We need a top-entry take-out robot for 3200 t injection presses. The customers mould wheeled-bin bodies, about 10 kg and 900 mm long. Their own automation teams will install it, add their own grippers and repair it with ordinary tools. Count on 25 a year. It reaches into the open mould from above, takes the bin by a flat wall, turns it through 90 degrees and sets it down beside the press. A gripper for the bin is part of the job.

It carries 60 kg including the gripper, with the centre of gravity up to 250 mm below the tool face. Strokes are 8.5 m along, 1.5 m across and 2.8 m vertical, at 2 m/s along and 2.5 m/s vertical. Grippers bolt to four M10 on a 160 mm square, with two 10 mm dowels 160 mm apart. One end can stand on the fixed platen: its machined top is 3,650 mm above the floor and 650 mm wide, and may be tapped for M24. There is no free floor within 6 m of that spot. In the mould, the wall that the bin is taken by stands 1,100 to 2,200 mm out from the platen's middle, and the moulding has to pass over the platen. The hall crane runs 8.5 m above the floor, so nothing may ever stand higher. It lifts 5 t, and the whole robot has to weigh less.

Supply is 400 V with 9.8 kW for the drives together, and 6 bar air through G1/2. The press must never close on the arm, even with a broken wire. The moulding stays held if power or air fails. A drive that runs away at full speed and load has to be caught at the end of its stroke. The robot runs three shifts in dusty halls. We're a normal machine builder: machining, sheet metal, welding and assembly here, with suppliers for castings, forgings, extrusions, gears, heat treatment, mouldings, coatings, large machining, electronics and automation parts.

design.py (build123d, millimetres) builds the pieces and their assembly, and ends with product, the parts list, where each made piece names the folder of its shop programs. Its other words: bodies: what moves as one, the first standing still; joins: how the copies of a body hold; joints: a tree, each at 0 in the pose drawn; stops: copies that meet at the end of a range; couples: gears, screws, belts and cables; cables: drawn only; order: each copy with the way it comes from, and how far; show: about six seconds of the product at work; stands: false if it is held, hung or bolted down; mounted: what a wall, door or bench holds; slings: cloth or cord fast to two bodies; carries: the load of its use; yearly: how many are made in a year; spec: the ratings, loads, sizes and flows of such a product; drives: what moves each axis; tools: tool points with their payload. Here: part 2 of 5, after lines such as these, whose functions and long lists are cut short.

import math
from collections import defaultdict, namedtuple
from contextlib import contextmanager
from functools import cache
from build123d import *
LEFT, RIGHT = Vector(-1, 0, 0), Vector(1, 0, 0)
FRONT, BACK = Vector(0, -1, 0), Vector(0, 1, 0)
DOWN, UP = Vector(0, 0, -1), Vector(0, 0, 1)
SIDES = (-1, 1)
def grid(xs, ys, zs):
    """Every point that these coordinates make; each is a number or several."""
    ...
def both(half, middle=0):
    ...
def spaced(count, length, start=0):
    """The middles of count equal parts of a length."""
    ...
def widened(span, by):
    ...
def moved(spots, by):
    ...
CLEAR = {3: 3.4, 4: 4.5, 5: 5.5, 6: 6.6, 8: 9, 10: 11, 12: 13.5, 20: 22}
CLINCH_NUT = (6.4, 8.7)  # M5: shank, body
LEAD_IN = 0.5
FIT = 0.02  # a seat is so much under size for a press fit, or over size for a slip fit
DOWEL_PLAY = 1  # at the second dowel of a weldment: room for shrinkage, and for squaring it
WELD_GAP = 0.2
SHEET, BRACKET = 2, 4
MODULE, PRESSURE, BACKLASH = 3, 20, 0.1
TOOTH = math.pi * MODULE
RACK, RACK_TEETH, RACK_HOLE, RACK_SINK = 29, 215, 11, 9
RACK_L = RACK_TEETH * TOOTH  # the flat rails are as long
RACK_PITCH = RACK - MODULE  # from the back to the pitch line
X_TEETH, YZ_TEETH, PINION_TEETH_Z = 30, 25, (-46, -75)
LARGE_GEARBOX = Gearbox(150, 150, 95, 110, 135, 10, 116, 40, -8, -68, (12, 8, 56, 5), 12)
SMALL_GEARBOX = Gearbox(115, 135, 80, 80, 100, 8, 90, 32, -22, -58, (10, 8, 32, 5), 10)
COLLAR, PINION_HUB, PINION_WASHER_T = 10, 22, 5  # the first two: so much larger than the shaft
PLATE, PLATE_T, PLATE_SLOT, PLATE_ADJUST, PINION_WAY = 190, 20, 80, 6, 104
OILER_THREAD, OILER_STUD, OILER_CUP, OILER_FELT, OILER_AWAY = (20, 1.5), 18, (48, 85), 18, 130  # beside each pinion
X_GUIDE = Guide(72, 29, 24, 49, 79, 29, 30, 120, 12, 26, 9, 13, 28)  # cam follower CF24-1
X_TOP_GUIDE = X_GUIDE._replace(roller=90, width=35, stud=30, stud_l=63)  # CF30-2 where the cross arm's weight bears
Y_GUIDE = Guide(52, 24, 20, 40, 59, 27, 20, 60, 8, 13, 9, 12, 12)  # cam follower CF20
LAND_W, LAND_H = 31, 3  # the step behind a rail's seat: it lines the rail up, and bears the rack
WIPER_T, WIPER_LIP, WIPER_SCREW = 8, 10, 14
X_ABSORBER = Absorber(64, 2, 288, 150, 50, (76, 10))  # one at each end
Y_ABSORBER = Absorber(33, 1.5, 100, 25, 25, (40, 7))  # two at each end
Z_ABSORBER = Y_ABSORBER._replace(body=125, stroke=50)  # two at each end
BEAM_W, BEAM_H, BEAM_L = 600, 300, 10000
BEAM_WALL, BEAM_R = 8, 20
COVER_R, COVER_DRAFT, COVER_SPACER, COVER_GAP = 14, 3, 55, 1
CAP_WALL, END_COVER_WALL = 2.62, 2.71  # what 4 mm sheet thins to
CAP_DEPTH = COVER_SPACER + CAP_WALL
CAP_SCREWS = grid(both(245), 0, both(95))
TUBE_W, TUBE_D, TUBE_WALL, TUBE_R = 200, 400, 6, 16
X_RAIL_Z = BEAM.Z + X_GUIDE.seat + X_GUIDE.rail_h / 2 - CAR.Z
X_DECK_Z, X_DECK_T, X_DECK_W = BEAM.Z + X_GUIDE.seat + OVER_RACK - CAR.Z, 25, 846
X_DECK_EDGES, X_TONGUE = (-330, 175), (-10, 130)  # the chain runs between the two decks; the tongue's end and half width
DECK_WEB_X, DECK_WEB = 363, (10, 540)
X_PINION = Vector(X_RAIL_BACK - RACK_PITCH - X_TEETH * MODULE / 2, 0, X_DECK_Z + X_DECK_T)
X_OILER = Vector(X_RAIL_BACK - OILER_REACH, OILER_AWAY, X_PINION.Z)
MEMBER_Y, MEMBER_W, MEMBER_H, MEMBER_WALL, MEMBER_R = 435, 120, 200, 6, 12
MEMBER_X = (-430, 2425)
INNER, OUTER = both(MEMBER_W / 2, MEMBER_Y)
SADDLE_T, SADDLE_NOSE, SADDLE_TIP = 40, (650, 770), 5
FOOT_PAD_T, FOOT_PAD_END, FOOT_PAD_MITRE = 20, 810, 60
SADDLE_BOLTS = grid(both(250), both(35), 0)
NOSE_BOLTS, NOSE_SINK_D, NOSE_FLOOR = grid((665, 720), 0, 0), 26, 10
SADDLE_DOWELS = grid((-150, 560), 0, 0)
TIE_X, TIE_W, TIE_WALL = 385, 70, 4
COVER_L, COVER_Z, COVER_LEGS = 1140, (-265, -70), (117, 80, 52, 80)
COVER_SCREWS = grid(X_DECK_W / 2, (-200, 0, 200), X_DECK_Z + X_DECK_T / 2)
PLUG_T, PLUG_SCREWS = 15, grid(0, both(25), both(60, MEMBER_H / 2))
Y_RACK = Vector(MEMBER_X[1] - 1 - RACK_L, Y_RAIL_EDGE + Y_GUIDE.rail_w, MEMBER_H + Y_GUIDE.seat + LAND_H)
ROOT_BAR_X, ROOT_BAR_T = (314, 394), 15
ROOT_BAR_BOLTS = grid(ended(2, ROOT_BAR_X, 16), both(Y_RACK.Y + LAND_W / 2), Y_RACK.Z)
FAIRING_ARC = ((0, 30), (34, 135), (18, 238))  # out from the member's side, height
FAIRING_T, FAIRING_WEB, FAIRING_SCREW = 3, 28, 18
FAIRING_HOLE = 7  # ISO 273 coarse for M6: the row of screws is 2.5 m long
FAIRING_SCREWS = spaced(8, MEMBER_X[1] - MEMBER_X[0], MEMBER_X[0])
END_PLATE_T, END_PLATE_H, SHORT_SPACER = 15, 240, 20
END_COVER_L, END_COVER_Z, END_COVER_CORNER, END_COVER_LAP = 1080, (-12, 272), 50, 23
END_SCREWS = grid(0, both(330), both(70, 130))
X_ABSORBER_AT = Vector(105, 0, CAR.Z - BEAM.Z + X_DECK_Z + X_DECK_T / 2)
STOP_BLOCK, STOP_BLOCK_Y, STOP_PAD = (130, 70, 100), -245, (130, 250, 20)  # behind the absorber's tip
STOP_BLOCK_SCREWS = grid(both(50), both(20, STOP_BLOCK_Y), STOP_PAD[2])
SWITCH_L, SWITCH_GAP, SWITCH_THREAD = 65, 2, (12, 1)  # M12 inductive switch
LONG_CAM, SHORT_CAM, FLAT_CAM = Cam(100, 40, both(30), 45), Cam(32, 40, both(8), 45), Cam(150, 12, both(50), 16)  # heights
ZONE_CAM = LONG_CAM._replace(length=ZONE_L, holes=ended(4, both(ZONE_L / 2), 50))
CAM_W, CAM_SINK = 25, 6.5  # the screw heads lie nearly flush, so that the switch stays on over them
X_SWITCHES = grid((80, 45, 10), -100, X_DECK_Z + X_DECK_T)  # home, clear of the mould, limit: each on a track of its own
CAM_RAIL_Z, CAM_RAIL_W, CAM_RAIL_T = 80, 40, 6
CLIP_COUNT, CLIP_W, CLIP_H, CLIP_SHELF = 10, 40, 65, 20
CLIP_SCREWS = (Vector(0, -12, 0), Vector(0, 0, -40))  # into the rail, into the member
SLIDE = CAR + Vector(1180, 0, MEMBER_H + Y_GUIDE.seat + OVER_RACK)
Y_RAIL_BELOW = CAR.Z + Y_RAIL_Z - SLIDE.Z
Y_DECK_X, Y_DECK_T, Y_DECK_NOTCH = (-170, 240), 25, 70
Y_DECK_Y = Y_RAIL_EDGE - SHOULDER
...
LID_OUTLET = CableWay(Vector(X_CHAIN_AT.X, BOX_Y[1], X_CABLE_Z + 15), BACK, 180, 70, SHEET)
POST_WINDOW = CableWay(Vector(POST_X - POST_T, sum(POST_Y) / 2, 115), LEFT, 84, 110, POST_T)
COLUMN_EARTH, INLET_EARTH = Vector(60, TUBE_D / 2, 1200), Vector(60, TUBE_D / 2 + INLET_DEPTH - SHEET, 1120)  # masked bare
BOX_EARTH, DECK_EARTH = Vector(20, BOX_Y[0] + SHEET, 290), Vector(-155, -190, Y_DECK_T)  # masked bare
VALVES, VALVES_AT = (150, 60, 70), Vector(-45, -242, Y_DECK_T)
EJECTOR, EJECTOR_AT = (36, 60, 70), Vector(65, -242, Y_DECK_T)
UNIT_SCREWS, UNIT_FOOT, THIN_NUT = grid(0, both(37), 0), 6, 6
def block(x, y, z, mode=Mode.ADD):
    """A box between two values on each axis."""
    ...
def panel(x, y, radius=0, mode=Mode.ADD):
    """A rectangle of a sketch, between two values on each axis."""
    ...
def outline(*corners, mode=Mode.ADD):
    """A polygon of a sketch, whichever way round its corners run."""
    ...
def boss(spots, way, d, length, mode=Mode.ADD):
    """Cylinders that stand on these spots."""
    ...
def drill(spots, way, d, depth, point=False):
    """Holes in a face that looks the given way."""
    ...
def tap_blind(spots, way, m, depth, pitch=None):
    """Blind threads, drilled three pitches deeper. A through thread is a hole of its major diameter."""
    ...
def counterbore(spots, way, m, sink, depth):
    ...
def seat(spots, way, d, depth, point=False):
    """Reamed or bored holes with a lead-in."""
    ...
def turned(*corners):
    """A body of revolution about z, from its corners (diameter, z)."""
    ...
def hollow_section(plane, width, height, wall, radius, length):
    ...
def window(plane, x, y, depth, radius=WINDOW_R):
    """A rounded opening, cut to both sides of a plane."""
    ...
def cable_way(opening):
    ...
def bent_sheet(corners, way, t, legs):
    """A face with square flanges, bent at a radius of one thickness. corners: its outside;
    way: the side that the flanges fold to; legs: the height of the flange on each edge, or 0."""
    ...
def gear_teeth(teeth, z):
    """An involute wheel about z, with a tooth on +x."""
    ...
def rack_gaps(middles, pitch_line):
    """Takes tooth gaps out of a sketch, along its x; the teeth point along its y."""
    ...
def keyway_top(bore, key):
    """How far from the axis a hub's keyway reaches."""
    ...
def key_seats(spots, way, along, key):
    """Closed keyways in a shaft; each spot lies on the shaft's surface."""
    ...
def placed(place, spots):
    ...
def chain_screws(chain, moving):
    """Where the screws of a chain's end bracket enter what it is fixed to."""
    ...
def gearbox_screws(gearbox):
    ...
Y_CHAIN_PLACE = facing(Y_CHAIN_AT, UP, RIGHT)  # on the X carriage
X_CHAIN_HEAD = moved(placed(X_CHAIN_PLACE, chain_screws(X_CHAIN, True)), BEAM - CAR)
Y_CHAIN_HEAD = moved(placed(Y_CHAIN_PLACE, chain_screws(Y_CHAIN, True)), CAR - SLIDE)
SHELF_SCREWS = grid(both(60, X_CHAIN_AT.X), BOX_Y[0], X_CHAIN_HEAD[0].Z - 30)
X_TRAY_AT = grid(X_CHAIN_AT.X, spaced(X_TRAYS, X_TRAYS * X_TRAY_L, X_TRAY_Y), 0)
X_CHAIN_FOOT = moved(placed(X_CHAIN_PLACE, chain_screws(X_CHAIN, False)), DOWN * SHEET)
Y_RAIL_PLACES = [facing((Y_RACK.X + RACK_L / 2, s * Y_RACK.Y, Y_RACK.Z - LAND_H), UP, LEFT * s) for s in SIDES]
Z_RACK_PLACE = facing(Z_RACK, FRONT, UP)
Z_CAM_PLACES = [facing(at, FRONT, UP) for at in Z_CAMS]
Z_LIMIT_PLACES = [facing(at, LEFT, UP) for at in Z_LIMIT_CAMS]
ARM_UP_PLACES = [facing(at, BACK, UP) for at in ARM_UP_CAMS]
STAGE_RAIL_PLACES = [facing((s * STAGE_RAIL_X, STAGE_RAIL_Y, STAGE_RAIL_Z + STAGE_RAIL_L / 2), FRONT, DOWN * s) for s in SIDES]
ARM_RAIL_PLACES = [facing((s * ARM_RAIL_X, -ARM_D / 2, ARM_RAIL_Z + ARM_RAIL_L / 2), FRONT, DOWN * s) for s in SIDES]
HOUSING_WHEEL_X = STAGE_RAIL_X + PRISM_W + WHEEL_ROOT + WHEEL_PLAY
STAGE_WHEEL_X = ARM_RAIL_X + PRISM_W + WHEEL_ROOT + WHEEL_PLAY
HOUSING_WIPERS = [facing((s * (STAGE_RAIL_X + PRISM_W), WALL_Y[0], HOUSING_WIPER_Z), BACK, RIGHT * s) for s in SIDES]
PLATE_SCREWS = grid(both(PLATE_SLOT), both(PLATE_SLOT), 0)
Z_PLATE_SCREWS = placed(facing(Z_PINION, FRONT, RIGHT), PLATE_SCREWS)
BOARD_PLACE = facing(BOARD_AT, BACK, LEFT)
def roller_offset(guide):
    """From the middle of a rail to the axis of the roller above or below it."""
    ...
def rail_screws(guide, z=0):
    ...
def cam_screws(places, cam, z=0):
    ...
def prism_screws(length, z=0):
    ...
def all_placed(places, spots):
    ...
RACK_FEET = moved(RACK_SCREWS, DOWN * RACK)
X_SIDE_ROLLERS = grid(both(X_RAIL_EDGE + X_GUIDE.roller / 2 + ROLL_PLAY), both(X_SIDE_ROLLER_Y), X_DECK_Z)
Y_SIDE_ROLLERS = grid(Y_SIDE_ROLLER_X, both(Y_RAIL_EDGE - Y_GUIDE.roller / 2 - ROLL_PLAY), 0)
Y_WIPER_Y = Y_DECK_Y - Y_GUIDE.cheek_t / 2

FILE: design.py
def make_stop_pad():
    """Welded on the beam under a traverse absorber, whose tip is at y = 0."""
    width, length, t = STOP_PAD
    with BuildPart() as pad:
        with BuildSketch():
            panel(both(width / 2), both(length / 2, STOP_BLOCK_Y), 10)
        extrude(amount=t)
        drill(STOP_BLOCK_SCREWS, UP, 12, t)
    return pad.part


def make_stop_block():
    """A traverse absorber passes through it and is held between two lock rings."""
    width, length, height = STOP_BLOCK
    with BuildPart() as holder:
        block(both(width / 2), both(length / 2, STOP_BLOCK_Y), (STOP_PAD[2], STOP_PAD[2] + height))
        drill(grid(0, STOP_BLOCK_Y + length / 2, X_ABSORBER_AT.Z), BACK, X_ABSORBER.d + 1, length)
        drill(STOP_BLOCK_SCREWS, DOWN, CLEAR[12], height)
    return holder.part


def make_hand_hole_cover():
    with BuildPart() as cover:
        with BuildSketch():
            RectangleRounded(HAND_COVER, HAND_COVER, 10)
        extrude(amount=SHEET)
        drill(HAND_SCREWS, DOWN, CLEAR[6], SHEET)
    return cover.part


def switch_cam(size):
    with BuildPart() as cam:
        block(both(size.length / 2), both(CAM_W / 2), (0, size.height))
        counterbore(grid(size.holes, 0, size.height), UP, 6, CAM_SINK, size.height)
    return cam.part


def make_flat_cam():
    return switch_cam(FLAT_CAM)


def make_long_cam():
    return switch_cam(LONG_CAM)


def make_short_cam():
    return switch_cam(SHORT_CAM)


def make_zone_cam():
    return switch_cam(ZONE_CAM)


def cover_body(width, height, corner, depth, inset=0):
    """A vacuum-formed cover's outside, or with an inset its inside; the rim stands clear of z = 0."""
    with BuildPart() as body:
        with BuildSketch(Plane.XY.offset(COVER_GAP)):
            RectangleRounded(width - 2 * inset, height - 2 * inset, corner - inset)
        extrude(amount=depth - inset - COVER_GAP, taper=COVER_DRAFT)
        fillet(body.edges().group_by(Axis.Z)[-1], COVER_R - inset)
    return body.part


BEAM_CAP = (BEAM_W - COVER_GAP, BEAM_H - COVER_GAP, BEAM_R, CAP_DEPTH)
END_COVER = (END_COVER_L, END_COVER_Z[1] - END_COVER_Z[0], END_COVER_CORNER, END_COVER_LAP + END_PLATE_T + SHORT_SPACER + END_COVER_WALL)
BEAM_CAP_HOLES = [Vector(p.X, p.Z, CAP_DEPTH) for p in CAP_SCREWS]
END_COVER_HOLES = [Vector(p.Y, p.Z - sum(END_COVER_Z) / 2, END_COVER[3]) for p in END_SCREWS]


def formed_cover(size, wall, holes):
    with BuildPart() as cover:
        add(cover_body(*size))
        add(cover_body(*size, wall), mode=Mode.SUBTRACT)
        drill(holes, UP, CLEAR[6], wall)
    return cover.part


def make_beam_cap():
    return formed_cover(BEAM_CAP, CAP_WALL, BEAM_CAP_HOLES)


def make_end_cover():
    return formed_cover(END_COVER, END_COVER_WALL, END_COVER_HOLES)


def make_x_chain_tray():
    x, y = X_CHAIN.width / 2 + TRAY_PLAY, X_TRAY_L / 2
    with BuildPart() as tray:
        bent_sheet([(-x, -y, 0), (x, -y, 0), (x, y, 0), (-x, y, 0)], UP, SHEET, (0, X_TRAY_H, 0, X_TRAY_H))
        drill(grid(0, X_TRAY_SCREWS, 0), DOWN, CLEAR[6], SHEET)
        drill(moved(X_CHAIN_FOOT, -X_TRAY_AT[-1]), DOWN, CLEAR[5], SHEET)
    return tray.part


INLET_FACE = TUBE_D / 2 + INLET_DEPTH


def make_inlet_box():
    """On the column's back: the sockets for the cabinet's cables, the air inlet and a stop button."""
    x, (low, high) = INLET_W / 2, INLET_Z
    with BuildPart() as box:
        bent_sheet([(-x, INLET_FACE, low), (x, INLET_FACE, low), (x, INLET_FACE, high), (-x, INLET_FACE, high)], FRONT, SHEET, [INLET_DEPTH] * 4)
        for z in SOCKET_Z:
            window(Plane.XZ.offset(-INLET_FACE), both(SOCKET[0] / 2 + 1, INLET_X), both(SOCKET[1] / 2 + 1, z), SHEET, 2)
            drill(moved(SOCKET_SCREWS, Vector(INLET_X, INLET_FACE, z)), BACK, CLEAR[4], SHEET)
        drill([Vector(INLET_X, INLET_FACE, AIR_Z), Vector(STOP_BUTTON[0], INLET_FACE, STOP_BUTTON[1])], BACK, 22.5, SHEET)
        drill(moved(INLET_SCREWS, BACK * INLET_DEPTH) + [INLET_EARTH + BACK * SHEET], BACK, CLEAR[6], SHEET)
    return box.part


# ================================================================ X carriage and cross arm
def deck_edge_holes(side):
    """For a deck's side rollers and its cover."""
    seat([p for p in X_SIDE_ROLLERS if p.X * side > 0], DOWN, X_GUIDE.stud + FIT, X_DECK_T)
    tap_blind([Vector(side * p.X, p.Y, p.Z) for p in COVER_SCREWS], RIGHT * side, 6, 14)


def make_x_deck():
    """Its tongue bears the drive and the switches, and meets the absorbers."""
    with BuildPart() as deck:
        with BuildSketch(Plane.XY.offset(X_DECK_Z)) as shape:
            panel((X_DECK_EDGES[1], X_DECK_W / 2), both(INNER))
            panel((X_TONGUE[0], X_DECK_EDGES[1]), both(X_TONGUE[1]))
            fillet(shape.vertices().filter_by(lambda v: v.X != X_DECK_EDGES[1] or abs(v.Y) == INNER), 6)
            fillet(shape.vertices().filter_by(lambda v: v.X == X_DECK_EDGES[1] and abs(v.Y) == X_TONGUE[1]), 20)
        extrude(amount=X_DECK_T)
        drill([X_PINION], UP, PINION_WAY, X_DECK_T)
        drill(moved(PLATE_SCREWS, X_PINION), UP, 10, X_DECK_T)
        drill(X_SWITCHES, UP, SWITCH_THREAD[0], X_DECK_T)
        drill([X_OILER], UP, OILER_THREAD[0], X_DECK_T)
        deck_edge_holes(1)
    return deck.part


def make_x_side_deck():
    with BuildPart() as deck:
        with BuildSketch(Plane.XY.offset(X_DECK_Z)):
            panel((-X_DECK_W / 2, X_DECK_EDGES[0]), both(INNER), 6)
        extrude(amount=X_DECK_T)
        deck_edge_holes(-1)
    return deck.part


def make_deck_web():
    """Joins a deck to the saddle tie over it."""
    t, length = DECK_WEB
    with BuildPart() as web:
        block(both(t / 2), both(length / 2), (X_DECK_Z + X_DECK_T, -FOOT_PAD_T - SADDLE_T))
    return web.part


def cheek(lower, upper, z):
    """Carries the rollers below and above a rail, whose middle is z = 0."""
    t = lower.cheek_t
    with BuildPart() as plate:
        block(both(t / 2), both(lower.cheek_l / 2), z)
        for s, guide in zip(SIDES, (lower, upper)):
            seat(grid(t / 2, 0, s * roller_offset(guide)), RIGHT, guide.stud + FIT, t)
    return plate.part


def make_x_cheek():
    with BuildPart() as plate:
        add(cheek(X_GUIDE, X_TOP_GUIDE, (-90, -FOOT_PAD_T - SADDLE_T - X_RAIL_Z)))
        tap_blind(grid(0, X_GUIDE.cheek_l / 2, both(WIPER_SCREW)), BACK, 5, 12)
    return plate.part


def make_saddle():
    """Bears a cross member; its nose reaches out under the arm. z = 0 is its top."""
    with BuildPart() as saddle:
        with BuildSketch(Plane.XZ):
            outline((MEMBER_X[0], 0), (MEMBER_X[0], -SADDLE_T), (SADDLE_NOSE[0], -SADDLE_T), (SADDLE_NOSE[1], -SADDLE_TIP), (SADDLE_NOSE[1], 0))
        extrude(amount=MEMBER_W / 2, both=True)
        drill(SADDLE_BOLTS + NOSE_BOLTS, UP, CLEAR[12], SADDLE_T)
        drill(moved(NOSE_BOLTS, DOWN * SADDLE_T), DOWN, NOSE_SINK_D, SADDLE_T - NOSE_FLOOR)
        seat(moved(SADDLE_DOWELS, DOWN * SADDLE_T), DOWN, 12 - FIT, SADDLE_T)
    return saddle.part


def make_saddle_tie():
    with BuildPart() as tie:
        hollow_section(Plane.XZ.offset(-INNER), TIE_W, SADDLE_T, TIE_WALL, 2 * TIE_WALL, 2 * INNER)
        drill(grid(0, 0, -SADDLE_T / 2), DOWN, CLEAR[5], TIE_WALL)  # vent
    return tie.part


def make_roller_cover():
    x, y, (low, high) = X_DECK_W / 2 + SHEET, COVER_L / 2, COVER_Z
    with BuildPart() as cover:
        bent_sheet([(x, -y, low), (x, y, low), (x, y, high), (x, -y, high)], LEFT, SHEET, COVER_LEGS)
        drill(COVER_SCREWS, LEFT, CLEAR[6], SHEET)
    return cover.part


def cross_member(side):
    """side: -1 for the near member, 1 for the far one."""
    with BuildPart() as tube:
        start = Plane.YZ.offset(MEMBER_X[0]).shift_origin((MEMBER_X[0], side * MEMBER_Y, MEMBER_H / 2))
        hollow_section(start, MEMBER_W, MEMBER_H, MEMBER_WALL, MEMBER_R, MEMBER_X[1] - MEMBER_X[0])
        drill(grid(FAIRING_SCREWS, side * (OUTER - FAIRING_SCREW), MEMBER_H), UP, 6, MEMBER_WALL)
        if side < 0:
            drill(Y_TRAY_POSTS + BOX_POSTS, UP, 6, MEMBER_WALL)
        else:
            drill(moved(CLIPS, CLIP_SCREWS[1]), FRONT, 5, MEMBER_WALL)
            drill(Y_BUFFERS, FRONT, BUFFER_BUSH_HOLE, MEMBER_WALL)
    return tube.part


def make_near_member():
    return cross_member(-1)


def make_far_member():
    return cross_member(1)


def make_buffer_bush():
    """Welded flush into the member's wall, which is too thin for a buffer's stud."""
    d, bore = BUFFER_BUSH_HOLE - 2 * WELD_GAP, Y_BUFFER[2]
    with BuildPart() as bush:
        turned((bore, 0), (d - 2 * BUFFER_BUSH_BEVEL, 0), (d, -BUFFER_BUSH_BEVEL), (d, -BUFFER_BUSH_L), (bore, -BUFFER_BUSH_L))
    return bush.part


def make_member_foot():
    """Welded under a member's root; z = 0 is its top."""
    heel = FOOT_PAD_END - FOOT_PAD_T * math.tan(math.radians(FOOT_PAD_MITRE))
    with BuildPart() as pad:
        with BuildSketch(Plane.XZ):
            outline((MEMBER_X[0], 0), (MEMBER_X[0], -FOOT_PAD_T), (heel, -FOOT_PAD_T), (FOOT_PAD_END, 0))
        extrude(amount=MEMBER_W / 2, both=True)
        drill(SADDLE_BOLTS + NOSE_BOLTS, UP, 12, FOOT_PAD_T)
        seat(moved(SADDLE_DOWELS[:1], DOWN * FOOT_PAD_T), DOWN, 12 + FIT, FOOT_PAD_T)
        drill(SADDLE_DOWELS[1:], UP, 12 + DOWEL_PLAY, FOOT_PAD_T)
    return pad.part


def make_member_plug():
    inset = MEMBER_WALL + WELD_GAP
    with BuildPart() as plug:
        with BuildSketch(Plane.YZ):
            panel(both(MEMBER_W / 2 - inset), (inset, MEMBER_H - inset), MEMBER_R - inset)
        extrude(amount=-PLUG_T)
        drill(PLUG_SCREWS, RIGHT, 10, PLUG_T)
    return plug.part


def y_pad(side):
    """Seat, shoulder and land are milled after welding."""
    x, seat_z = (ROOT_BAR_X[0], Y_RACK.X + RACK_L), Y_RACK.Z - LAND_H
    with BuildPart() as pad:
        block(x, (side * INNER, side * Y_RACK.Y), (MEMBER_H, seat_z))
        block(x, (side * Y_RACK.Y, side * (Y_RACK.Y + LAND_W)), (MEMBER_H, Y_RACK.Z))
        drill(placed(Y_RAIL_PLACES[side > 0], rail_screws(Y_GUIDE)), UP, Y_GUIDE.screw, Y_GUIDE.seat)
        drill([p for p in ROOT_BAR_BOLTS if p.Y * side > 0], UP, 10, Y_RACK.Z - MEMBER_H)
        if side > 0:
            drill(moved(RACK_FEET, Y_RACK), UP, 8, Y_RACK.Z - MEMBER_H)
    return pad.part


def make_near_pad():
    return y_pad(-1)


def make_far_pad():
    return y_pad(1)


def make_fairing():
    """The convex outer face of a member, extruded; y = 0 is the member's side."""
    length = MEMBER_X[1] - MEMBER_X[0]
    inside = [(y - FAIRING_T, z) for y, z in FAIRING_ARC]
    with BuildPart() as fairing:
        with BuildSketch(Plane.YZ):
            with BuildLine():
                arc = ThreePointArc(*FAIRING_ARC)
                Line(FAIRING_ARC[2], inside[2])
                ThreePointArc(*inside)
                Line(inside[0], FAIRING_ARC[0])
            make_face()
            reach = arc.intersect(Axis((0, MEMBER_H, 0), (1, 0, 0)))[0].X - FAIRING_T / 2
            panel((-FAIRING_WEB, reach), (MEMBER_H, MEMBER_H + FAIRING_T))
            panel((-FAIRING_WEB, 0), (0, MEMBER_H), mode=Mode.SUBTRACT)
        extrude(amount=length / 2, both=True)
        drill(grid([x - sum(MEMBER_X) / 2 for x in FAIRING_SCREWS], -FAIRING_SCREW, MEMBER_H), DOWN, FAIRING_HOLE, FAIRING_T)
    return fairing.part


def make_end_plate():
    with BuildPart() as plate:
        with BuildSketch(Plane.YZ):
            panel(both(OUTER), (0, END_PLATE_H), MEMBER_R)
        extrude(amount=END_PLATE_T)
        drill([p + BACK * y for y in both(MEMBER_Y) for p in PLUG_SCREWS], LEFT, CLEAR[10], END_PLATE_T)
        drill(END_SCREWS, LEFT, 6, END_PLATE_T)
    return plate.part


def make_root_bar():
    """Ties the members at their root, and meets the cross stroke's inner absorbers."""
    with BuildPart() as bar:
        block(ROOT_BAR_X, both(Y_RACK.Y + LAND_W), (Y_RACK.Z, Y_RACK.Z + ROOT_BAR_T))
        drill(ROOT_BAR_BOLTS, DOWN, CLEAR[10], ROOT_BAR_T)
    return bar.part


def make_cam_rail():
    with BuildPart() as rail:
        block(CAM_RAIL_X, (INNER - CAM_RAIL_W, INNER), (CAM_RAIL_Z, CAM_RAIL_Z + CAM_RAIL_T))
        drill(moved(CLIPS, CLIP_SCREWS[0]), DOWN, 5, CAM_RAIL_T)
    return rail.part


def make_cam_rail_clip():
    """The origin is its corner between the member and the rail."""
    x = CLIP_W / 2
    with BuildPart() as clip:
        bent_sheet([(-x, 0, -CLIP_H), (x, 0, -CLIP_H), (x, 0, 0), (-x, 0, 0)], FRONT, SHEET, (0, 0, CLIP_SHELF, 0))
        for at, way in zip(CLIP_SCREWS, (UP, BACK)):
            drill([at], way, CLEAR[5], SHEET)
    return clip.part


def make_y_chain_tray():
    (x0, x1), (y0, y1), z = Y_TRAY_X, both(Y_CHAIN.width / 2 + TRAY_PLAY, Y_CHAIN_AT.Y), Y_TRAY_Z
    with BuildPart() as tray:
        bent_sheet([(x0, y0, z), (x1, y0, z), (x1, y1, z), (x0, y1, z)], UP, SHEET, (Y_TRAY_H, 0, Y_TRAY_H, 0))
        drill([Vector(p.X, p.Y, z) for p in Y_TRAY_POSTS], DOWN, CLEAR[6], SHEET)
        drill(placed(Y_CHAIN_PLACE, chain_screws(Y_CHAIN, False)), UP, CLEAR[5], SHEET)
    return tray.part


def make_junction_box():
    depth = BOX_Y[1] - BOX_Y[0]
    with BuildPart() as box:
        bent_sheet([(x, BOX_Y[0], z) for x, z in BOX_OUTLINE], BACK, SHEET, [depth] * len(BOX_OUTLINE))
        cable_way(BOX_INLET)
        cable_way(BOX_OUTLET)
        drill([Vector(p.X, p.Y, BOX_OUTLINE[0][1]) for p in BOX_POSTS], DOWN, CLEAR[6], SHEET)
        drill(SHELF_SCREWS + [BOX_EARTH + FRONT * SHEET], FRONT, CLEAR[6], SHEET)
        drill(LID_SCREWS + moved(COUPLING_SCREWS, BOX_COUPLING_AT), UP, CLEAR[5], SHEET)
        drill([Vector(p.X, BOX_Y[0], p.Z) for p in placed(BOARD_PLACE, BOARD_HOLES)], FRONT, 4.2, SHEET)
    return box.part


def make_junction_lid():
    """Closes the box from behind, inside its flanges."""
    (left, low), (right, _), (_, knee), (shoulder, high), _ = BOX_OUTLINE
    gap = SHEET + 0.5
    corners = [(left + gap, low + gap), (right - gap, low + gap), (right - gap, knee - gap), (shoulder - 2 * gap, high - SHEET), (left + gap, high - SHEET)]
    with BuildPart() as lid:
        bent_sheet([(x, BOX_Y[1], z) for x, z in corners], FRONT, SHEET, (0, 0, 0, LID_LIP, 0))
        cable_way(LID_OUTLET)
        drill(moved(LID_SCREWS, DOWN * SHEET), UP, CLINCH_NUT[0], SHEET)
    return lid.part


def make_chain_shelf():
    """Takes the moving end of the X chain."""
    (x0, x1), y, z = both(X_CHAIN.width / 2, X_CHAIN_AT.X), BOX_Y[0], X_CHAIN_HEAD[0].Z
    with BuildPart() as shelf:
        bent_sheet([(x0, y - SHELF_L, z), (x1, y - SHELF_L, z), (x1, y, z), (x0, y, z)], DOWN, BRACKET, (0, 0, SHELF_LEG, 0))
        drill(X_CHAIN_HEAD, UP, CLEAR[5], BRACKET)
        drill(SHELF_SCREWS, BACK, CLEAR[6], BRACKET)
    return shelf.part


def make_interface_board():
    with BuildPart() as board:
        with BuildSketch():
            RectangleRounded(*BOARD[:2], BOARD_CORNER)
        extrude(amount=BOARD[2])
        drill(BOARD_HOLES, DOWN, 3.2, BOARD[2])
    return board.part


# ================================================================ drives
def motor_plate(gearbox):
    """Its slots run toward the rack and set the mesh."""
    with BuildPart() as plate:
        with BuildSketch():
            RectangleRounded(PLATE, PLATE, 8)
            with Locations(*PLATE_SCREWS):
                SlotCenterToCenter(PLATE_ADJUST, CLEAR[10], mode=Mode.SUBTRACT)
        extrude(amount=-PLATE_T)
        seat(grid(0, 0, 0), UP, gearbox.pilot + FIT, PLATE_T)
        counterbore(moved(gearbox_screws(gearbox), DOWN * PLATE_T), DOWN, gearbox.screw, gearbox.screw + 1, PLATE_T)
    return plate.part


def make_motor_plate():
    return motor_plate(SMALL_GEARBOX)


def make_large_motor_plate():
    return motor_plate(LARGE_GEARBOX)


def pinion_washer_size(gearbox):
    return gearbox.shaft + COLLAR, PINION_WASHER_T


def pinion(teeth, gearbox):
    """Pressed on the gearbox's shaft, over its key and up to its collar."""
    teeth_from, teeth_to = PINION_TEETH_Z
    floor = gearbox.end - 1
    with BuildPart() as wheel:
        gear_teeth(teeth, PINION_TEETH_Z)
        boss(grid(0, 0, teeth_from), UP, gearbox.shaft + PINION_HUB, gearbox.shoulder - teeth_from)
        seat(grid(0, 0, gearbox.shoulder), UP, gearbox.shaft, gearbox.shoulder - floor)
        drill(grid(0, 0, teeth_to), DOWN, pinion_washer_size(gearbox)[0] + 2, floor - teeth_to)
        block((0, keyway_top(gearbox.shaft, gearbox.key)), both(gearbox.key[0] / 2), (floor, gearbox.shoulder), Mode.SUBTRACT)
    return wheel.part


def make_x_pinion():
    return pinion(X_TEETH, LARGE_GEARBOX)


def make_pinion():
    return pinion(YZ_TEETH, SMALL_GEARBOX)


def make_z_pinion():
    return pinion(YZ_TEETH, LARGE_GEARBOX)


def end_washer(size, m):
    d, t = size
    with BuildPart() as washer:
        turned((CLEAR[m], 0), (d, 0), (d, t - LEAD_IN), (d - 2 * LEAD_IN, t), (CLEAR[m], t))
    return washer.part


def make_pinion_washer():
    return end_washer(pinion_washer_size(SMALL_GEARBOX), SMALL_GEARBOX.end_screw)

def make_large_pinion_washer():
    return end_washer(pinion_washer_size(LARGE_GEARBOX), LARGE_GEARBOX.end_screw)


# ================================================================ Y carriage and Z housing
def hangers(z):
    """The screws by which the housing hangs under the deck: in its front plate, and in its rear plate."""
    return [grid(HOUSING_HANGERS, y, z) for y in (HOUSING_Y[0] + HOUSING_T / 2, HOUSING_Y[1] - HOUSING_T / 2)]


def make_y_deck():
    (x0, x1), notch = Y_DECK_X, Y_GUIDE.cheek_l
    with BuildPart() as deck:
        with BuildSketch():
            panel((x0, x1), both(Y_DECK_Y - Y_DECK_NOTCH))
            panel((x0 + notch, x1 - notch), both(Y_DECK_Y))
            panel(both(PLATE / 2 + 5, Y_PINION.X), (0, Y_PINION.Y + PLATE / 2 + 5), 10)
            panel((Y_OILER.X - OILER_CUP[0] / 2, 0), both(OILER_CUP[0] / 2, Y_OILER.Y), 10)
            panel(*Z_WINDOW, 10, Mode.SUBTRACT)
            panel(both(ANVIL[0]), (HOUSING_Y[0], ANVIL[1]), 6)
            panel(*DROP_WINDOW, 15, Mode.SUBTRACT)
        extrude(amount=Y_DECK_T)
        drill([Y_PINION], UP, PINION_WAY, Y_DECK_T)
        drill(moved(PLATE_SCREWS, Y_PINION), UP, 10, Y_DECK_T)
        seat(Y_SIDE_ROLLERS, DOWN, Y_GUIDE.stud + FIT, Y_DECK_T)
        drill(sum(hangers(Y_DECK_T), []), UP, CLEAR[10], Y_DECK_T)
        drill([Y_OILER], UP, OILER_THREAD[0], Y_DECK_T)
        drill(TROUGH_FOOT_SCREWS, UP, 8, Y_DECK_T)
        tap_blind([DECK_EARTH], UP, 6, 14)
        tap_blind(moved(UNIT_SCREWS, VALVES_AT) + moved(UNIT_SCREWS, EJECTOR_AT), UP, 5, 13)
    return deck.part


def make_y_cheek():
    return cheek(Y_GUIDE, Y_GUIDE, [z - Y_RAIL_BELOW for z in RIB_Z])


def make_y_rib():
    """Both ribs have the chain post's holes."""
    with BuildPart() as rib:
        with BuildSketch(Plane.YZ):
            panel(both(Y_DECK_Y), RIB_Z)
            panel(RIB_SKIRT[0], (RIB_SKIRT[1], 0))
        extrude(amount=RIB_T)
        drill(grid(0, both(Y_WIPER_Y), both(WIPER_SCREW, Y_RAIL_BELOW)), LEFT, 5, RIB_T)
        drill([Vector(0, p.Y, p.Z) for p in POST_SCREWS], LEFT, 8, RIB_T)
        drill(Y_ABSORBER_AT, LEFT, Y_ABSORBER.d, RIB_T)
    return rib.part


def make_stop_bar():
    """Ties the ribs together; its tongue bears the switches, and meets the buffers once the absorbers are spent."""
    with BuildPart() as bar:
        with BuildSketch(Plane.XY.offset(RIB_SKIRT[1])):
            panel((Y_DECK_X[0] - RIB_T, Y_DECK_X[1] + RIB_T), STOP_BAR_Y[:2])
            panel(STRIKER_X, STOP_BAR_Y[1:])
        extrude(amount=-STOP_BAR_T)
        drill(Y_SWITCHES, DOWN, SWITCH_THREAD[0], STOP_BAR_T)
    return bar.part


def make_chain_post():
    """A channel on the left rib; its shelf takes the moving end of the Y chain."""
    x, (y0, y1), top = POST_X, POST_Y, Y_CHAIN_HEAD[0].Z
    with BuildPart() as post:
        bent_sheet([(x, y0, POST_FOOT), (x, y1, POST_FOOT), (x, y1, top), (x, y0, top)], LEFT, POST_T, (0, POST_FLANGE, POST_REACH, POST_FLANGE))
        block((x - POST_REACH, x - 4 * POST_T), (Y_CHAIN_AT.Y - Y_CHAIN.width / 2, y0 + 2 * POST_T), (top - POST_T, top))
        cable_way(POST_WINDOW)
        drill(POST_SCREWS, RIGHT, CLEAR[8], POST_T)
        drill(Y_CHAIN_HEAD, UP, CLEAR[5], POST_T)
    return post.part


def cam_groove(z):
    """The way of the stage's cams, up to a height."""
    width, depth, _ = CAM_GROOVE
    with BuildSketch(Plane.XZ.offset(-WALL_Y[0])) as groove:
        panel(both(width / 2, Z_SWITCH.X), (-2 * HOUSING_H, z), 8)
    extrude(groove.sketch, depth, mode=Mode.SUBTRACT)


def make_housing_front():
    y = HOUSING_Y[0]
    with BuildPart() as plate:
        block(both(HOUSING_W / 2), (y, WALL_Y[0]), (-HOUSING_H, 0))
        cam_groove(CAM_GROOVE[2])
        drill([Z_PINION], FRONT, PINION_WAY, HOUSING_T)
        drill(Z_PLATE_SCREWS, FRONT, 10, HOUSING_T)
        drill(grid(both(HOUSING_WHEEL_X), y, HOUSING_WHEELS), FRONT, WHEEL_SCREW, HOUSING_T)
        tap_blind(all_placed(HOUSING_WIPERS, V_WIPER_SCREWS), BACK, 5, 14)
        drill(FRONT_SCREWS, FRONT, CLEAR[6], HOUSING_T)
        drill(moved(BLOCK_SCREWS, Vector(0, y, BLOCK_Z)), FRONT, CLEAR[8], HOUSING_T)
        drill(UP_BLOCK_SCREWS, BACK, CLEAR[10], HOUSING_T)
        drill([Z_SWITCH], FRONT, SWITCH_THREAD[0], HOUSING_T)
        drill([Z_OILER], FRONT, OILER_THREAD[0], HOUSING_T)
        tap_blind(hangers(0)[0], UP, 10, 24)
        tap_blind(grid(SOLE_SCREWS, y + HOUSING_T / 2, -HOUSING_H), DOWN, 8, 16)
    return plate.part


def make_housing_side():
    """Both sides have the limit switch's thread."""
    front, rear = WALL_Y
    with BuildPart() as plate:
        with BuildSketch(Plane.YZ):
            outline((front, 0), (rear, 0), (rear, -REAR_H), (SIDE_TOE, -HOUSING_H), (front, -HOUSING_H))
            for low, high in (HOUSING_WHEELS[:2], HOUSING_WHEELS[2:]):
                panel(both(WHEEL_NOTCH[0], front), both(WHEEL_NOTCH[1] / 2, (low + high) / 2), 12, Mode.SUBTRACT)
        extrude(amount=SIDE_T / 2, both=True)
        for y, way, spots in zip(WALL_Y, (FRONT, BACK), (FRONT_SCREWS, REAR_SCREWS)):
            tap_blind([Vector(0, y, p.Z) for p in spots if p.X > 0], way, 6, 17)
        drill(grid(SIDE_T / 2, Z_LIMIT_SWITCH.Y, Z_LIMIT_SWITCH.Z), RIGHT, SWITCH_THREAD[0], SIDE_T)
        drill(grid(SIDE_T / 2, (STAGE.Y - SLIDE.Y, ARM.Y - SLIDE.Y), LOCK_Z), RIGHT, LOCK_D, SIDE_T)
    return plate.part


def make_housing_rear():
    with BuildPart() as plate:
        with BuildSketch(Plane.XZ.offset(-HOUSING_Y[1])):
            panel((-HOUSING_W / 2, HOUSING_W / 2 + REAR_WING), (-REAR_H, 0))
            panel(*REAR_WINDOW, 30, Mode.SUBTRACT)
        extrude(amount=HOUSING_T)
        drill(REAR_SCREWS, BACK, CLEAR[6], HOUSING_T)
        drill(grid(both(HOUSING_WHEEL_X), HOUSING_Y[1], HOUSING_WHEELS[2:]), BACK, CLEAR[WHEEL_SCREW], HOUSING_T)  # for the key to the V rollers' screws
        drill(ARM_UP_SWITCHES, BACK, SWITCH_THREAD[0], HOUSING_T)
        tap_blind(hangers(0)[1], UP, 10, 24)
    return plate.part


def make_housing_sole():
    """Guards the front plate's lower edge."""
    with BuildPart() as sole:
        block(both(HOUSING_W / 2), (HOUSING_Y[0], WALL_Y[0]), (-HOUSING_H - SOLE_T, -HOUSING_H))
        cam_groove(0)
        drill(grid(SOLE_SCREWS, HOUSING_Y[0] + HOUSING_T / 2, -HOUSING_H), UP, CLEAR[8], SOLE_T)
    return sole.part


def make_absorber_block():
    """Holds the absorbers that end the upward stroke."""
    with BuildPart() as holder:
        block(both(BLOCK_W / 2), (WALL_Y[0], WALL_Y[0] + UP_BLOCK_T), UP_BLOCK_Z)
        drill([Vector(p.X, p.Y, UP_BLOCK_Z[0]) for p in UP_TIPS], DOWN, Z_ABSORBER.d, UP_BLOCK_Z[1] - UP_BLOCK_Z[0])
        tap_blind(UP_BLOCK_SCREWS, FRONT, 10, 24)
    return holder.part


def make_belt_block():
    """The belt's back lies on y = 0, between two lands that keep the clamp from crushing it.
    The housing holds the block from behind, the arm from below."""
    with BuildPart() as anvil:
        with BuildSketch():
            panel(both(BLOCK_W / 2), (-BELT_T, BLOCK_T - BLOCK_REBATE))
            panel(both(BLOCK_BACK / 2), (0, BLOCK_T))
            panel(both(BELT_WAY / 2), (-BELT_T, 0), mode=Mode.SUBTRACT)
        extrude(amount=BLOCK_H / 2, both=True)
        drill(moved(CLAMP_SCREWS, FRONT * BELT_T), FRONT, CLEAR[6], BELT_T + BLOCK_T)
        tap_blind(moved(BLOCK_SCREWS, BACK * BLOCK_T), BACK, 8, 20)
        tap_blind(BLOCK_FOOT_SCREWS, DOWN, 8, 20)
    return anvil.part


BELT_TOOTH = BELT_T - BELT_BACK
BELT_ROOT = BELT_TIP + 2 * BELT_TOOTH * math.tan(math.radians(BELT_FLANK))
CLAMP_GAPS = spaced(BLOCK_H // BELT_PITCH, BLOCK_H, -BLOCK_H / 2)


def make_belt_clamp():
    """Its teeth mate with sixteen of the belt's: AT10, 50 degrees. y = 0 is their top."""
    with BuildPart() as clamp:
        block(both(BLOCK_W / 2), (-CLAMP_T, -BELT_TOOTH), both(BLOCK_H / 2))
        with BuildSketch(Plane.YZ):
            panel((-BELT_TOOTH, 0), both(BLOCK_H / 2))
            with Locations(*[(0, z) for z in CLAMP_GAPS]):
                outline((0, -BELT_ROOT / 2), (0, BELT_ROOT / 2), (-BELT_TOOTH, BELT_TIP / 2), (-BELT_TOOTH, -BELT_TIP / 2), mode=Mode.SUBTRACT)
        extrude(amount=BELT_W, both=True)  # across both belts
        drill(CLAMP_SCREWS, BACK, 6, CLAMP_T)
    return clamp.part


def trough(length):
    """Guides a leg of the Z chain from behind and at both sides. Its back lies on y = 0, and it opens toward +y."""
    width, leg, t = TROUGH
    with BuildPart() as channel:
        with BuildSketch(Plane.XY.offset(TROUGH_Z)):
            panel(both(width / 2), (0, leg))
            panel(both(width / 2 - t), (t, leg), mode=Mode.SUBTRACT)
        extrude(amount=length)
        drill(BLOCK_SCREWS, FRONT, CLEAR[8], t)
        drill(grid(both(Z_CHAIN.width / 4), 0, TROUGH_CHAIN + CHAIN_END / 2), FRONT, CLEAR[5], t)
    return channel.part


def make_z_chain_trough():
    return trough(Z_TROUGH_L)


def make_arm_chain_trough():
    return trough(ARM_TROUGH_L)


def make_trough_foot():
    width, depth, height = TROUGH_FOOT
    with BuildPart() as post:
        block(both(width / 2), (Z_TROUGH_AT.Y, Z_TROUGH_AT.Y + depth), (Y_DECK_T, Y_DECK_T + height))
        drill(TROUGH_FOOT_SCREWS, DOWN, CLEAR[8], height)
        tap_blind(moved(BLOCK_SCREWS, Z_TROUGH_AT), FRONT, 8, 20)
    return post.part


# ================================================================ telescope
def stage_section():
    x, y, channel = STAGE_W / 2, STAGE_D / 2, CHANNEL_W / 2
    with BuildSketch() as section:
        panel(both(x), both(y), 2)
        for s in SIDES:
            panel(both(channel), (s * CHANNEL_FLOOR, s * STAGE_D), 1, Mode.SUBTRACT)
            panel((s * (channel + STAGE_WEB), s * (x - STAGE_WALL)), both(y - STAGE_LAND), 1, Mode.SUBTRACT)
            panel((s * STAGE_RAIL_X, s * x), (-y, STAGE_RAIL_Y), mode=Mode.SUBTRACT)
        panel(both(channel), both(CHANNEL_FLOOR - STAGE_WEB), 1, Mode.SUBTRACT)
        panel((-x, STAGE_LAND - x), both(STAGE_RIB / 2), 1)
    return section.sketch


def on_both_bars(heights, y):
    return grid(both(WHEEL_BAR_SCREW_X), y, heights)


STAGE_LOCK = Vector(STAGE_W / 2, 0, SLIDE.Z + LOCK_Z - STAGE.Z)
ARM_LOCK = Vector(ARM_W / 2, 0, SLIDE.Z + LOCK_Z - ARM.Z)


def make_stage_profile():
    """The belt runs in a channel on its front and one on its back."""
    front = -STAGE_D / 2
    with BuildPart() as stage:
        extrude(stage_section(), STAGE_L)
        for end in (0, STAGE_L):
            window(Plane.XZ, both(IDLER_NOTCH[0] / 2), both(IDLER_NOTCH[1], end), STAGE_D)
            with BuildSketch(Plane.YZ):
                with Locations((0, end)):
                    SlotCenterToCenter(2 * AXLE_SLOT[1], AXLE_SLOT[0], rotation=90)
            extrude(amount=STAGE_W, both=True, mode=Mode.SUBTRACT)
            tap_blind(moved(STAGE_END_SCREWS, UP * end), UP if end else DOWN, 6, 18)
        cams = cam_screws(Z_CAM_PLACES[:1], LONG_CAM) + cam_screws(Z_CAM_PLACES[1:], SHORT_CAM)
        drill(all_placed(STAGE_RAIL_PLACES, prism_screws(STAGE_RAIL_L)) + cams, FRONT, 6, STAGE_LAND)
        drill(placed(Z_RACK_PLACE, RACK_FEET), FRONT, 8, STAGE_LAND)
        drill(GUARD_SCREWS, FRONT, 5, STAGE_LAND)
        drill(moved(BRIDGE_SCREWS, BACK * BRIDGE_T), FRONT, 10, STAGE_LAND)
        seat(moved(BRIDGE_DOWELS, BACK * BRIDGE_T), FRONT, 12 - FIT, STAGE_LAND)
        drill(on_both_bars(LOWER_BAR.screws + UPPER_BAR.screws, -front) + CATCH_SCREWS, BACK, 8, STAGE_LAND)
        seat(on_both_bars(LOWER_BAR.dowels + UPPER_BAR.dowels, -front), BACK, 8 - FIT, STAGE_LAND)
        drill(cam_screws(Z_LIMIT_PLACES, FLAT_CAM), LEFT, 6, STAGE_LAND)
        drill([STAGE_LOCK], RIGHT, LOCK_D, STAGE_W)
    return stage.part


def prism_rail(length):
    """A 90 degree prism along its outer edge, hardened and ground; y = 0 is the back edge."""
    shoulder, tip, middle = PRISM_W - PRISM_T / 2, PRISM_W - PRISM_TIP, PRISM_T / 2
    with BuildPart() as rail:
        with BuildSketch(Plane.YZ):
            outline((0, 0), (shoulder, 0), (tip, middle - PRISM_TIP), (tip, middle + PRISM_TIP), (shoulder, PRISM_T), (0, PRISM_T))
        extrude(amount=length / 2, both=True)
        counterbore(prism_screws(length, PRISM_T), UP, 6, PRISM_SINK, PRISM_T)
    return rail.part


def make_stage_rail():
    return prism_rail(STAGE_RAIL_L)


def make_arm_rail():
    return prism_rail(ARM_RAIL_L)


def make_stage_plate():
    """Closes each end of the stage; the belt's tension screws bear on it, and the lower one meets the absorbers."""
    with BuildPart() as plate:
        with BuildSketch():
            panel(both(STAGE_PLATE_W / 2), STAGE_PLATE_Y, 10)
        extrude(amount=STAGE_PLATE_T)
        drill(STAGE_END_SCREWS, DOWN, CLEAR[6], STAGE_PLATE_T)
        drill(grid(both(TENSION_X), 0, 0), DOWN, CLEAR[10], STAGE_PLATE_T)
        tap_blind(grid(HOOD_SCREWS, STAGE_PLATE_Y[0], STAGE_PLATE_T / 2), FRONT, 6, 12)
    return plate.part


def wheel_bar(size):
    """The right-hand one; turned over, it is the left-hand one. y = 0 is its middle.
    The lower dowel locates it; the upper one, in a slot along the bar, keeps it upright. Both take the rollers' thrust."""
    face, (lower, upper) = WHEEL_BAR_T / 2, size.dowels
    with BuildPart() as bar:
        block(WHEEL_BAR_X, both(face), size.z)
        drill(grid(WHEEL_BAR_SCREW_X, face, size.screws), BACK, CLEAR[8], WHEEL_BAR_T)
        seat(grid(WHEEL_BAR_SCREW_X, face, lower), BACK, 8 + FIT, WHEEL_BAR_T)
        with BuildSketch(Plane.XZ):
            with Locations((WHEEL_BAR_SCREW_X, upper)):
                SlotOverall(*DOWEL_SLOT, rotation=90)
        extrude(amount=face, both=True, mode=Mode.SUBTRACT)
        drill(grid(STAGE_WHEEL_X, face, size.wheels), BACK, WHEEL_SCREW, WHEEL_BAR_T)
        for z in size.wipers:
            drill([Vector(ARM_RAIL_X + PRISM_W + p.X, face, z + p.Y) for p in V_WIPER_SCREWS], BACK, 5, WHEEL_BAR_T)
    return bar.part


def make_wheel_bar():
    return wheel_bar(LOWER_BAR)


def make_upper_wheel_bar():
    return wheel_bar(UPPER_BAR)


def make_catch_bar():
    """Stands on the upper wheel bars. When the belt is off, the arm's head rests on its buffers, with the rails still in all their rollers."""
    depth, height, sink = CATCH_BAR
    with BuildPart() as bar:
        block(both(STAGE_W / 2), (STAGE_D / 2, STAGE_D / 2 + depth), (UPPER_BAR.z[1], UPPER_BAR.z[1] + height))
        counterbore(moved(CATCH_SCREWS, BACK * depth), BACK, 8, sink, depth)
        tap_blind(Z_BUFFERS, UP, Z_BUFFER[2], Z_BUFFER[3] + 3)
    return bar.part


def make_idler():
    """The belt is clamped, so its idlers carry no torque and are smooth."""
    half, (flange, lip), (_, outside, width) = IDLER_W / 2, IDLER_FLANGE, IDLER_BEARING
    outside -= FIT
    end = [(IDLER_BORE, half - width), (outside, half - width), (outside, half - LEAD_IN), (outside + 2 * LEAD_IN, half),
           (flange, half), (flange, half - lip), (IDLER_D, half - lip)]
    with BuildPart() as idler:
        turned(*end, *[(d, -z) for d, z in end[::-1]])
    return idler.part


AXLE_SEAT, AXLE_FREE = IDLER_BEARING[0] + FIT / 2, IDLER_BEARING[0] - 0.2
AXLE_END = ((AXLE_FREE - 2, STAGE_W / 2), (AXLE_FREE, STAGE_W / 2 - 1), (AXLE_FREE, IDLER_W / 2 + 1), (AXLE_SEAT, IDLER_W / 2),
            (AXLE_SEAT, IDLER_W / 2 - IDLER_BEARING[2]), (AXLE_SHOULDER, IDLER_W / 2 - IDLER_BEARING[2]))


def make_idler_axle():
    """The tension screws draw it along the stage's slots."""
    end = [(0, AXLE_END[0][1]), *AXLE_END]
    with BuildPart() as axle:
        turned(*end, *[(d, -z) for d, z in end[::-1]])
        drill(grid(IDLER_BEARING[0] / 2, 0, both(TENSION_X)), RIGHT, 10, IDLER_BEARING[0])
    return axle.part


IDLER_SPACER = (IDLER_BEARING[0] + 0.2, (CHANNEL_W - IDLER_W) / 2 - 0.1)


def make_idler_spacer():
    bore, length = IDLER_SPACER
    with BuildPart() as spacer:
        turned((bore, 0), (AXLE_SHOULDER, 0), (AXLE_SHOULDER, length), (bore, length))
    return spacer.part


def make_stop_bridge():
    """Spans the belt, and holds the absorbers that end the downward stroke; two dowels take their force."""
    with BuildPart() as bridge:
        block(both(STAGE_W / 2), (BRIDGE_FRONT, -STAGE_D / 2), (BRIDGE_Z, BRIDGE_Z + BRIDGE_H))
        drill([Vector(p.X, p.Y, BRIDGE_Z) for p in DOWN_TIPS], DOWN, Z_ABSORBER.d, BRIDGE_H)
        counterbore(BRIDGE_SCREWS, FRONT, 10, BRIDGE_SINK, BRIDGE_T)
        seat(moved(BRIDGE_DOWELS, BACK * BRIDGE_T), BACK, 12 + FIT, BRIDGE_T)
        tap_blind(grid(HOOD_SCREWS, BRIDGE_FRONT, HOOD_SCREW_Z[0]), FRONT, 6, 13)
    return bridge.part


def make_stage_hood():
    x, y, (low, high), corner = HOOD_W / 2, BRIDGE_FRONT - SHEET, HOOD_Z, HOOD_CORNER
    corners = [(-x, low), (x, low), (x, high - corner), (x - corner, high), (corner - x, high), (-x, high - corner)]
    with BuildPart() as hood:
        bent_sheet([(x, y, z) for x, z in corners], BACK, SHEET, [0] + [HOOD_DEPTH] * 5)
        drill(grid(HOOD_SCREWS, y, HOOD_SCREW_Z), FRONT, CLEAR[6], SHEET)
    return hood.part


def make_belt_guard():
    """Carries the hood's face on downward, flat enough to enter the housing."""
    with BuildPart() as guard:
        with BuildSketch(Plane.XZ.offset(STAGE_D / 2)):
            panel(GUARD_X, GUARD_Z, 4)
        extrude(amount=SHEET)
        drill(GUARD_SCREWS, BACK, CLEAR[5], SHEET)
    return guard.part


def arm_section():
    (rib, relief), y = ARM_RELIEF_X, ARM_BORE / 2 + ARM_RELIEF
    with BuildSketch() as section:
        RectangleRounded(ARM_W, ARM_D, 3)
        RectangleRounded(ARM_BORE, ARM_BORE, 1, mode=Mode.SUBTRACT)
        panel(both(relief), (0, y), 2, Mode.SUBTRACT)
        for s in SIDES:
            panel((s * rib, s * relief), (-y, 0), 2, Mode.SUBTRACT)
            panel((s * (ARM_RAIL_X - PRISM_RIB), s * ARM_RAIL_X), (-ARM_D / 2 - PRISM_SHOULDER, -ARM_D / 2))
    return section.sketch


def make_arm_profile():
    face, side = (ARM_D - ARM_BORE) / 2, (ARM_W - ARM_BORE) / 2
    with BuildPart() as arm:
        extrude(arm_section(), ARM_L)
        window(Plane.XZ.offset(-ARM_D / 2), *HATCH, face)
        drill(all_placed(ARM_RAIL_PLACES, prism_screws(ARM_RAIL_L)), FRONT, 6, face)
        drill(grid(0, -ARM_D / 2, ARM_SCREW_Z), FRONT, 10, face)
        drill(grid(0, -ARM_D / 2, SIGHT_HOLE[1]), FRONT, SIGHT_HOLE[0], face)
        drill(SPIGOT_SCREWS, BACK, CLEAR[10], face)
        drill(HATCH_SCREWS, BACK, 5, face)
        drill(cam_screws(ARM_UP_PLACES, FLAT_CAM), BACK, 6, face)
        drill(TOOL_SOCKET_SCREWS, LEFT, 5, side)
        drill([ARM_LOCK], RIGHT, LOCK_D, ARM_W)
        tap_blind(ARM_HEAD_SCREWS, UP, 6, 20)
        for s in SIDES:
            drill(grid(s * ARM_W / 2, HOSE_Y, ARM_PORT_Z), RIGHT * s, ARM_PORT_D, side)
    return arm.part


def make_hatch_cover():
    with BuildPart() as cover:
        with BuildSketch(Plane.XZ.offset(-ARM_D / 2)):
            panel(*[widened(span, HATCH_LAP) for span in HATCH], 6)
        extrude(amount=-SHEET)
        drill(HATCH_SCREWS, FRONT, CLEAR[5], SHEET)
    return cover.part


def make_arm_head():
    with BuildPart() as plate:
        with BuildSketch(Plane.XY.offset(ARM_L)):
            panel(both(ARM_W / 2), (ARM_HEAD_Y, ARM_D / 2), 5)
            with Locations((0, HOSE_Y)):
                SlotOverall(*HOSE_SLOT, mode=Mode.SUBTRACT)
        extrude(amount=ARM_HEAD_T)
        drill(ARM_HEAD_SCREWS, DOWN, CLEAR[6], ARM_HEAD_T)
        drill(moved(BLOCK_FOOT_SCREWS, ARM_BLOCK), UP, CLEAR[8], ARM_HEAD_T)
    return plate.part


# ================================================================ wrist and gripper
FLIP_RACK_BACK = FLIP_PITCH_X - RACK_PITCH
STRIP_X = (FLIP_RACK_BACK - STRIP_PLAY - STRIP_T, FLIP_RACK_BACK - STRIP_PLAY)
WRIST_LEFT, SPIGOT = -PIVOT_X - ARM_W / 2, (ARM_BORE - SPIGOT_PLAY) / 2


def spigot_face(side):
    """The rear half's spigot is screwed against the arm's wall; all the play is at the front."""
    return ARM_BORE / 2 - SPIGOT_PLAY * (side < 0)


def wrist_spigot(side):
    """Stands in the arm; drawn, like the block, in front of the joint face."""
    with BuildPart() as spigot:
        block(both(SPIGOT, -PIVOT_X), (-spigot_face(side), 0), (PIVOT_DROP, WRIST_TOP))
        chamfer(spigot.edges().filter_by(Axis.Z).group_by(Axis.Y)[0], 3 * SPIGOT_LEAD_IN)
        chamfer(spigot.edges().group_by(Axis.Z)[-1], SPIGOT_LEAD_IN)
    return spigot.part


def wrist_block(side):
    """A half without its holes, in front of the joint face y = 0. side: -1 for the front half, 1 for the rear one."""
    (step, knee), (neck, _) = WRIST_STEPS
    with BuildPart() as half:
        with BuildSketch(Plane.XZ) as shape:
            panel((WRIST_LEFT, 0), (WRIST_BOTTOM, PIVOT_DROP))
            Circle(WRIST_R)
            fillet(shape.vertices().filter_by(lambda v: WRIST_LEFT < v.X < 0 and abs(v.Y - WRIST_BOTTOM) < 0.1), 12)
        extrude(amount=ARM_D / 2)
        add(wrist_spigot(side))
        with BuildSketch(Plane.XZ.offset(WRIST_THIN)):
            panel((step, 2 * WRIST_R), (-2 * WRIST_R, knee), 6)
            panel((neck, 2 * WRIST_R), (0, PIVOT_DROP), 6)
        extrude(amount=ARM_D, mode=Mode.SUBTRACT)
        block((neck, 0), (-ARM_D, -spigot_face(side)), ((knee + PIVOT_DROP) / 2, PIVOT_DROP), Mode.SUBTRACT)  # no feather edge under the arm's wall
        with BuildSketch(Plane.XZ):
            Circle(GEAR_POCKET[0])
            panel((STRIP_X[1] - 1, FLIP_PITCH_X + MODULE + 1), (-WRIST_R, WRIST_TOP))
            panel(STRIP_X, STRIP_Z)
            with Locations(*[(STRIP_X[0] + 2.4, z - s * 2.4) for s, z in zip(SIDES, STRIP_Z)]):
                Circle(3.5)
        extrude(amount=GEAR_POCKET[1], mode=Mode.SUBTRACT)
    return half.part


def wrist_half(side):
    with BuildPart() as half:
        add(wrist_block(side))
        drill(grid(0, 0, 0), BACK, WRIST_BORE, WRIST_THIN)
        seat(grid(0, -WRIST_THIN, 0), FRONT, WRIST_BEARING[1] - FIT, WRIST_BEARING[2])
        tap_blind([p for p in CYLINDER_SCREWS if p.Y < 0], UP, 8, 19)
        tap_blind(WRIST_DAMPERS[:1], DOWN, DAMPER_THREAD[0], DAMPER_IN + 4, DAMPER_THREAD[1])
    return half.part


def make_wrist_front():
    with BuildPart() as half:
        add(wrist_half(-1))
        seat(WRIST_DOWELS, BACK, 8 + FIT, 15, point=True)
        counterbore(moved(WRIST_SCREWS, FRONT * ARM_D / 2), FRONT, 8, ARM_D / 2 - WRIST_SINK, ARM_D / 2)
    return half.part


def make_wrist_rear():
    with BuildPart() as half:
        add(mirror(wrist_half(1), Plane.XZ, mode=Mode.PRIVATE))
        seat(WRIST_DOWELS, FRONT, 8 - FIT, 15, point=True)
        tap_blind(WRIST_SCREWS, FRONT, 8, 23)
        tap_blind([Vector(p.X - PIVOT_X, spigot_face(1), p.Z + PIVOT_DROP) for p in SPIGOT_SCREWS], BACK, 10, 21)
    return half.part


SHAFT_END = FLIP_ARM_Y + FLIP_ARM_T - 0.5  # short of the arms' faces, so that the end washers clamp them
FLIP_KEYS = grid(WRIST_SHAFT / 2, 0, both(FLIP_ARM_Y + FLIP_KEY[2] / 2))


def make_wrist_shaft():
    d = WRIST_SHAFT
    with BuildPart() as shaft:
        turned((0, -SHAFT_END), (d - 1, -SHAFT_END), (d, LEAD_IN - SHAFT_END), (d, SHAFT_END - LEAD_IN), (d - 1, SHAFT_END), (0, SHAFT_END))
        key_seats(grid(d / 2, 0, 0), RIGHT, UP, GEAR_KEY)
        key_seats(FLIP_KEYS, RIGHT, UP, FLIP_KEY)
        for s in SIDES:
            tap_blind(grid(0, 0, s * SHAFT_END), UP * s, 12, 26)
    return shaft.part


def make_wrist_gear():
    bore, hub = WRIST_BEARING[0], WRIST_THIN - WRIST_BEARING[2]
    with BuildPart() as gear:
        gear_teeth(WRIST_TEETH, both(GEAR_W / 2))
        Cylinder(GEAR_HUB / 2, 2 * hub)
        for s in SIDES:
            seat(grid(0, 0, s * hub), UP * s, WRIST_SHAFT + FIT, hub)
        block((0, keyway_top(bore, GEAR_KEY)), both(GEAR_KEY[0] / 2), both(hub), Mode.SUBTRACT)
    return gear.part

def make_flip_rack():
    with BuildPart() as rack:
        with BuildSketch(Plane(origin=(FLIP_RACK_BACK, -RACK / 2, 0), x_dir=UP, z_dir=BACK)):
            panel(FLIP_RACK_Z, (0, RACK))
            rack_gaps([k * TOOTH for k in FLIP_RACK_GAPS], RACK_PITCH)
        extrude(amount=RACK)
        tap_blind(grid(-PIVOT_X, 0, FLIP_RACK_Z[1]), UP, 12, ROD_THREAD + 3)
    return rack.part


def make_wear_strip():
    with BuildPart() as strip:
        block(STRIP_X, both(GEAR_POCKET[1]), STRIP_Z)
    return strip.part
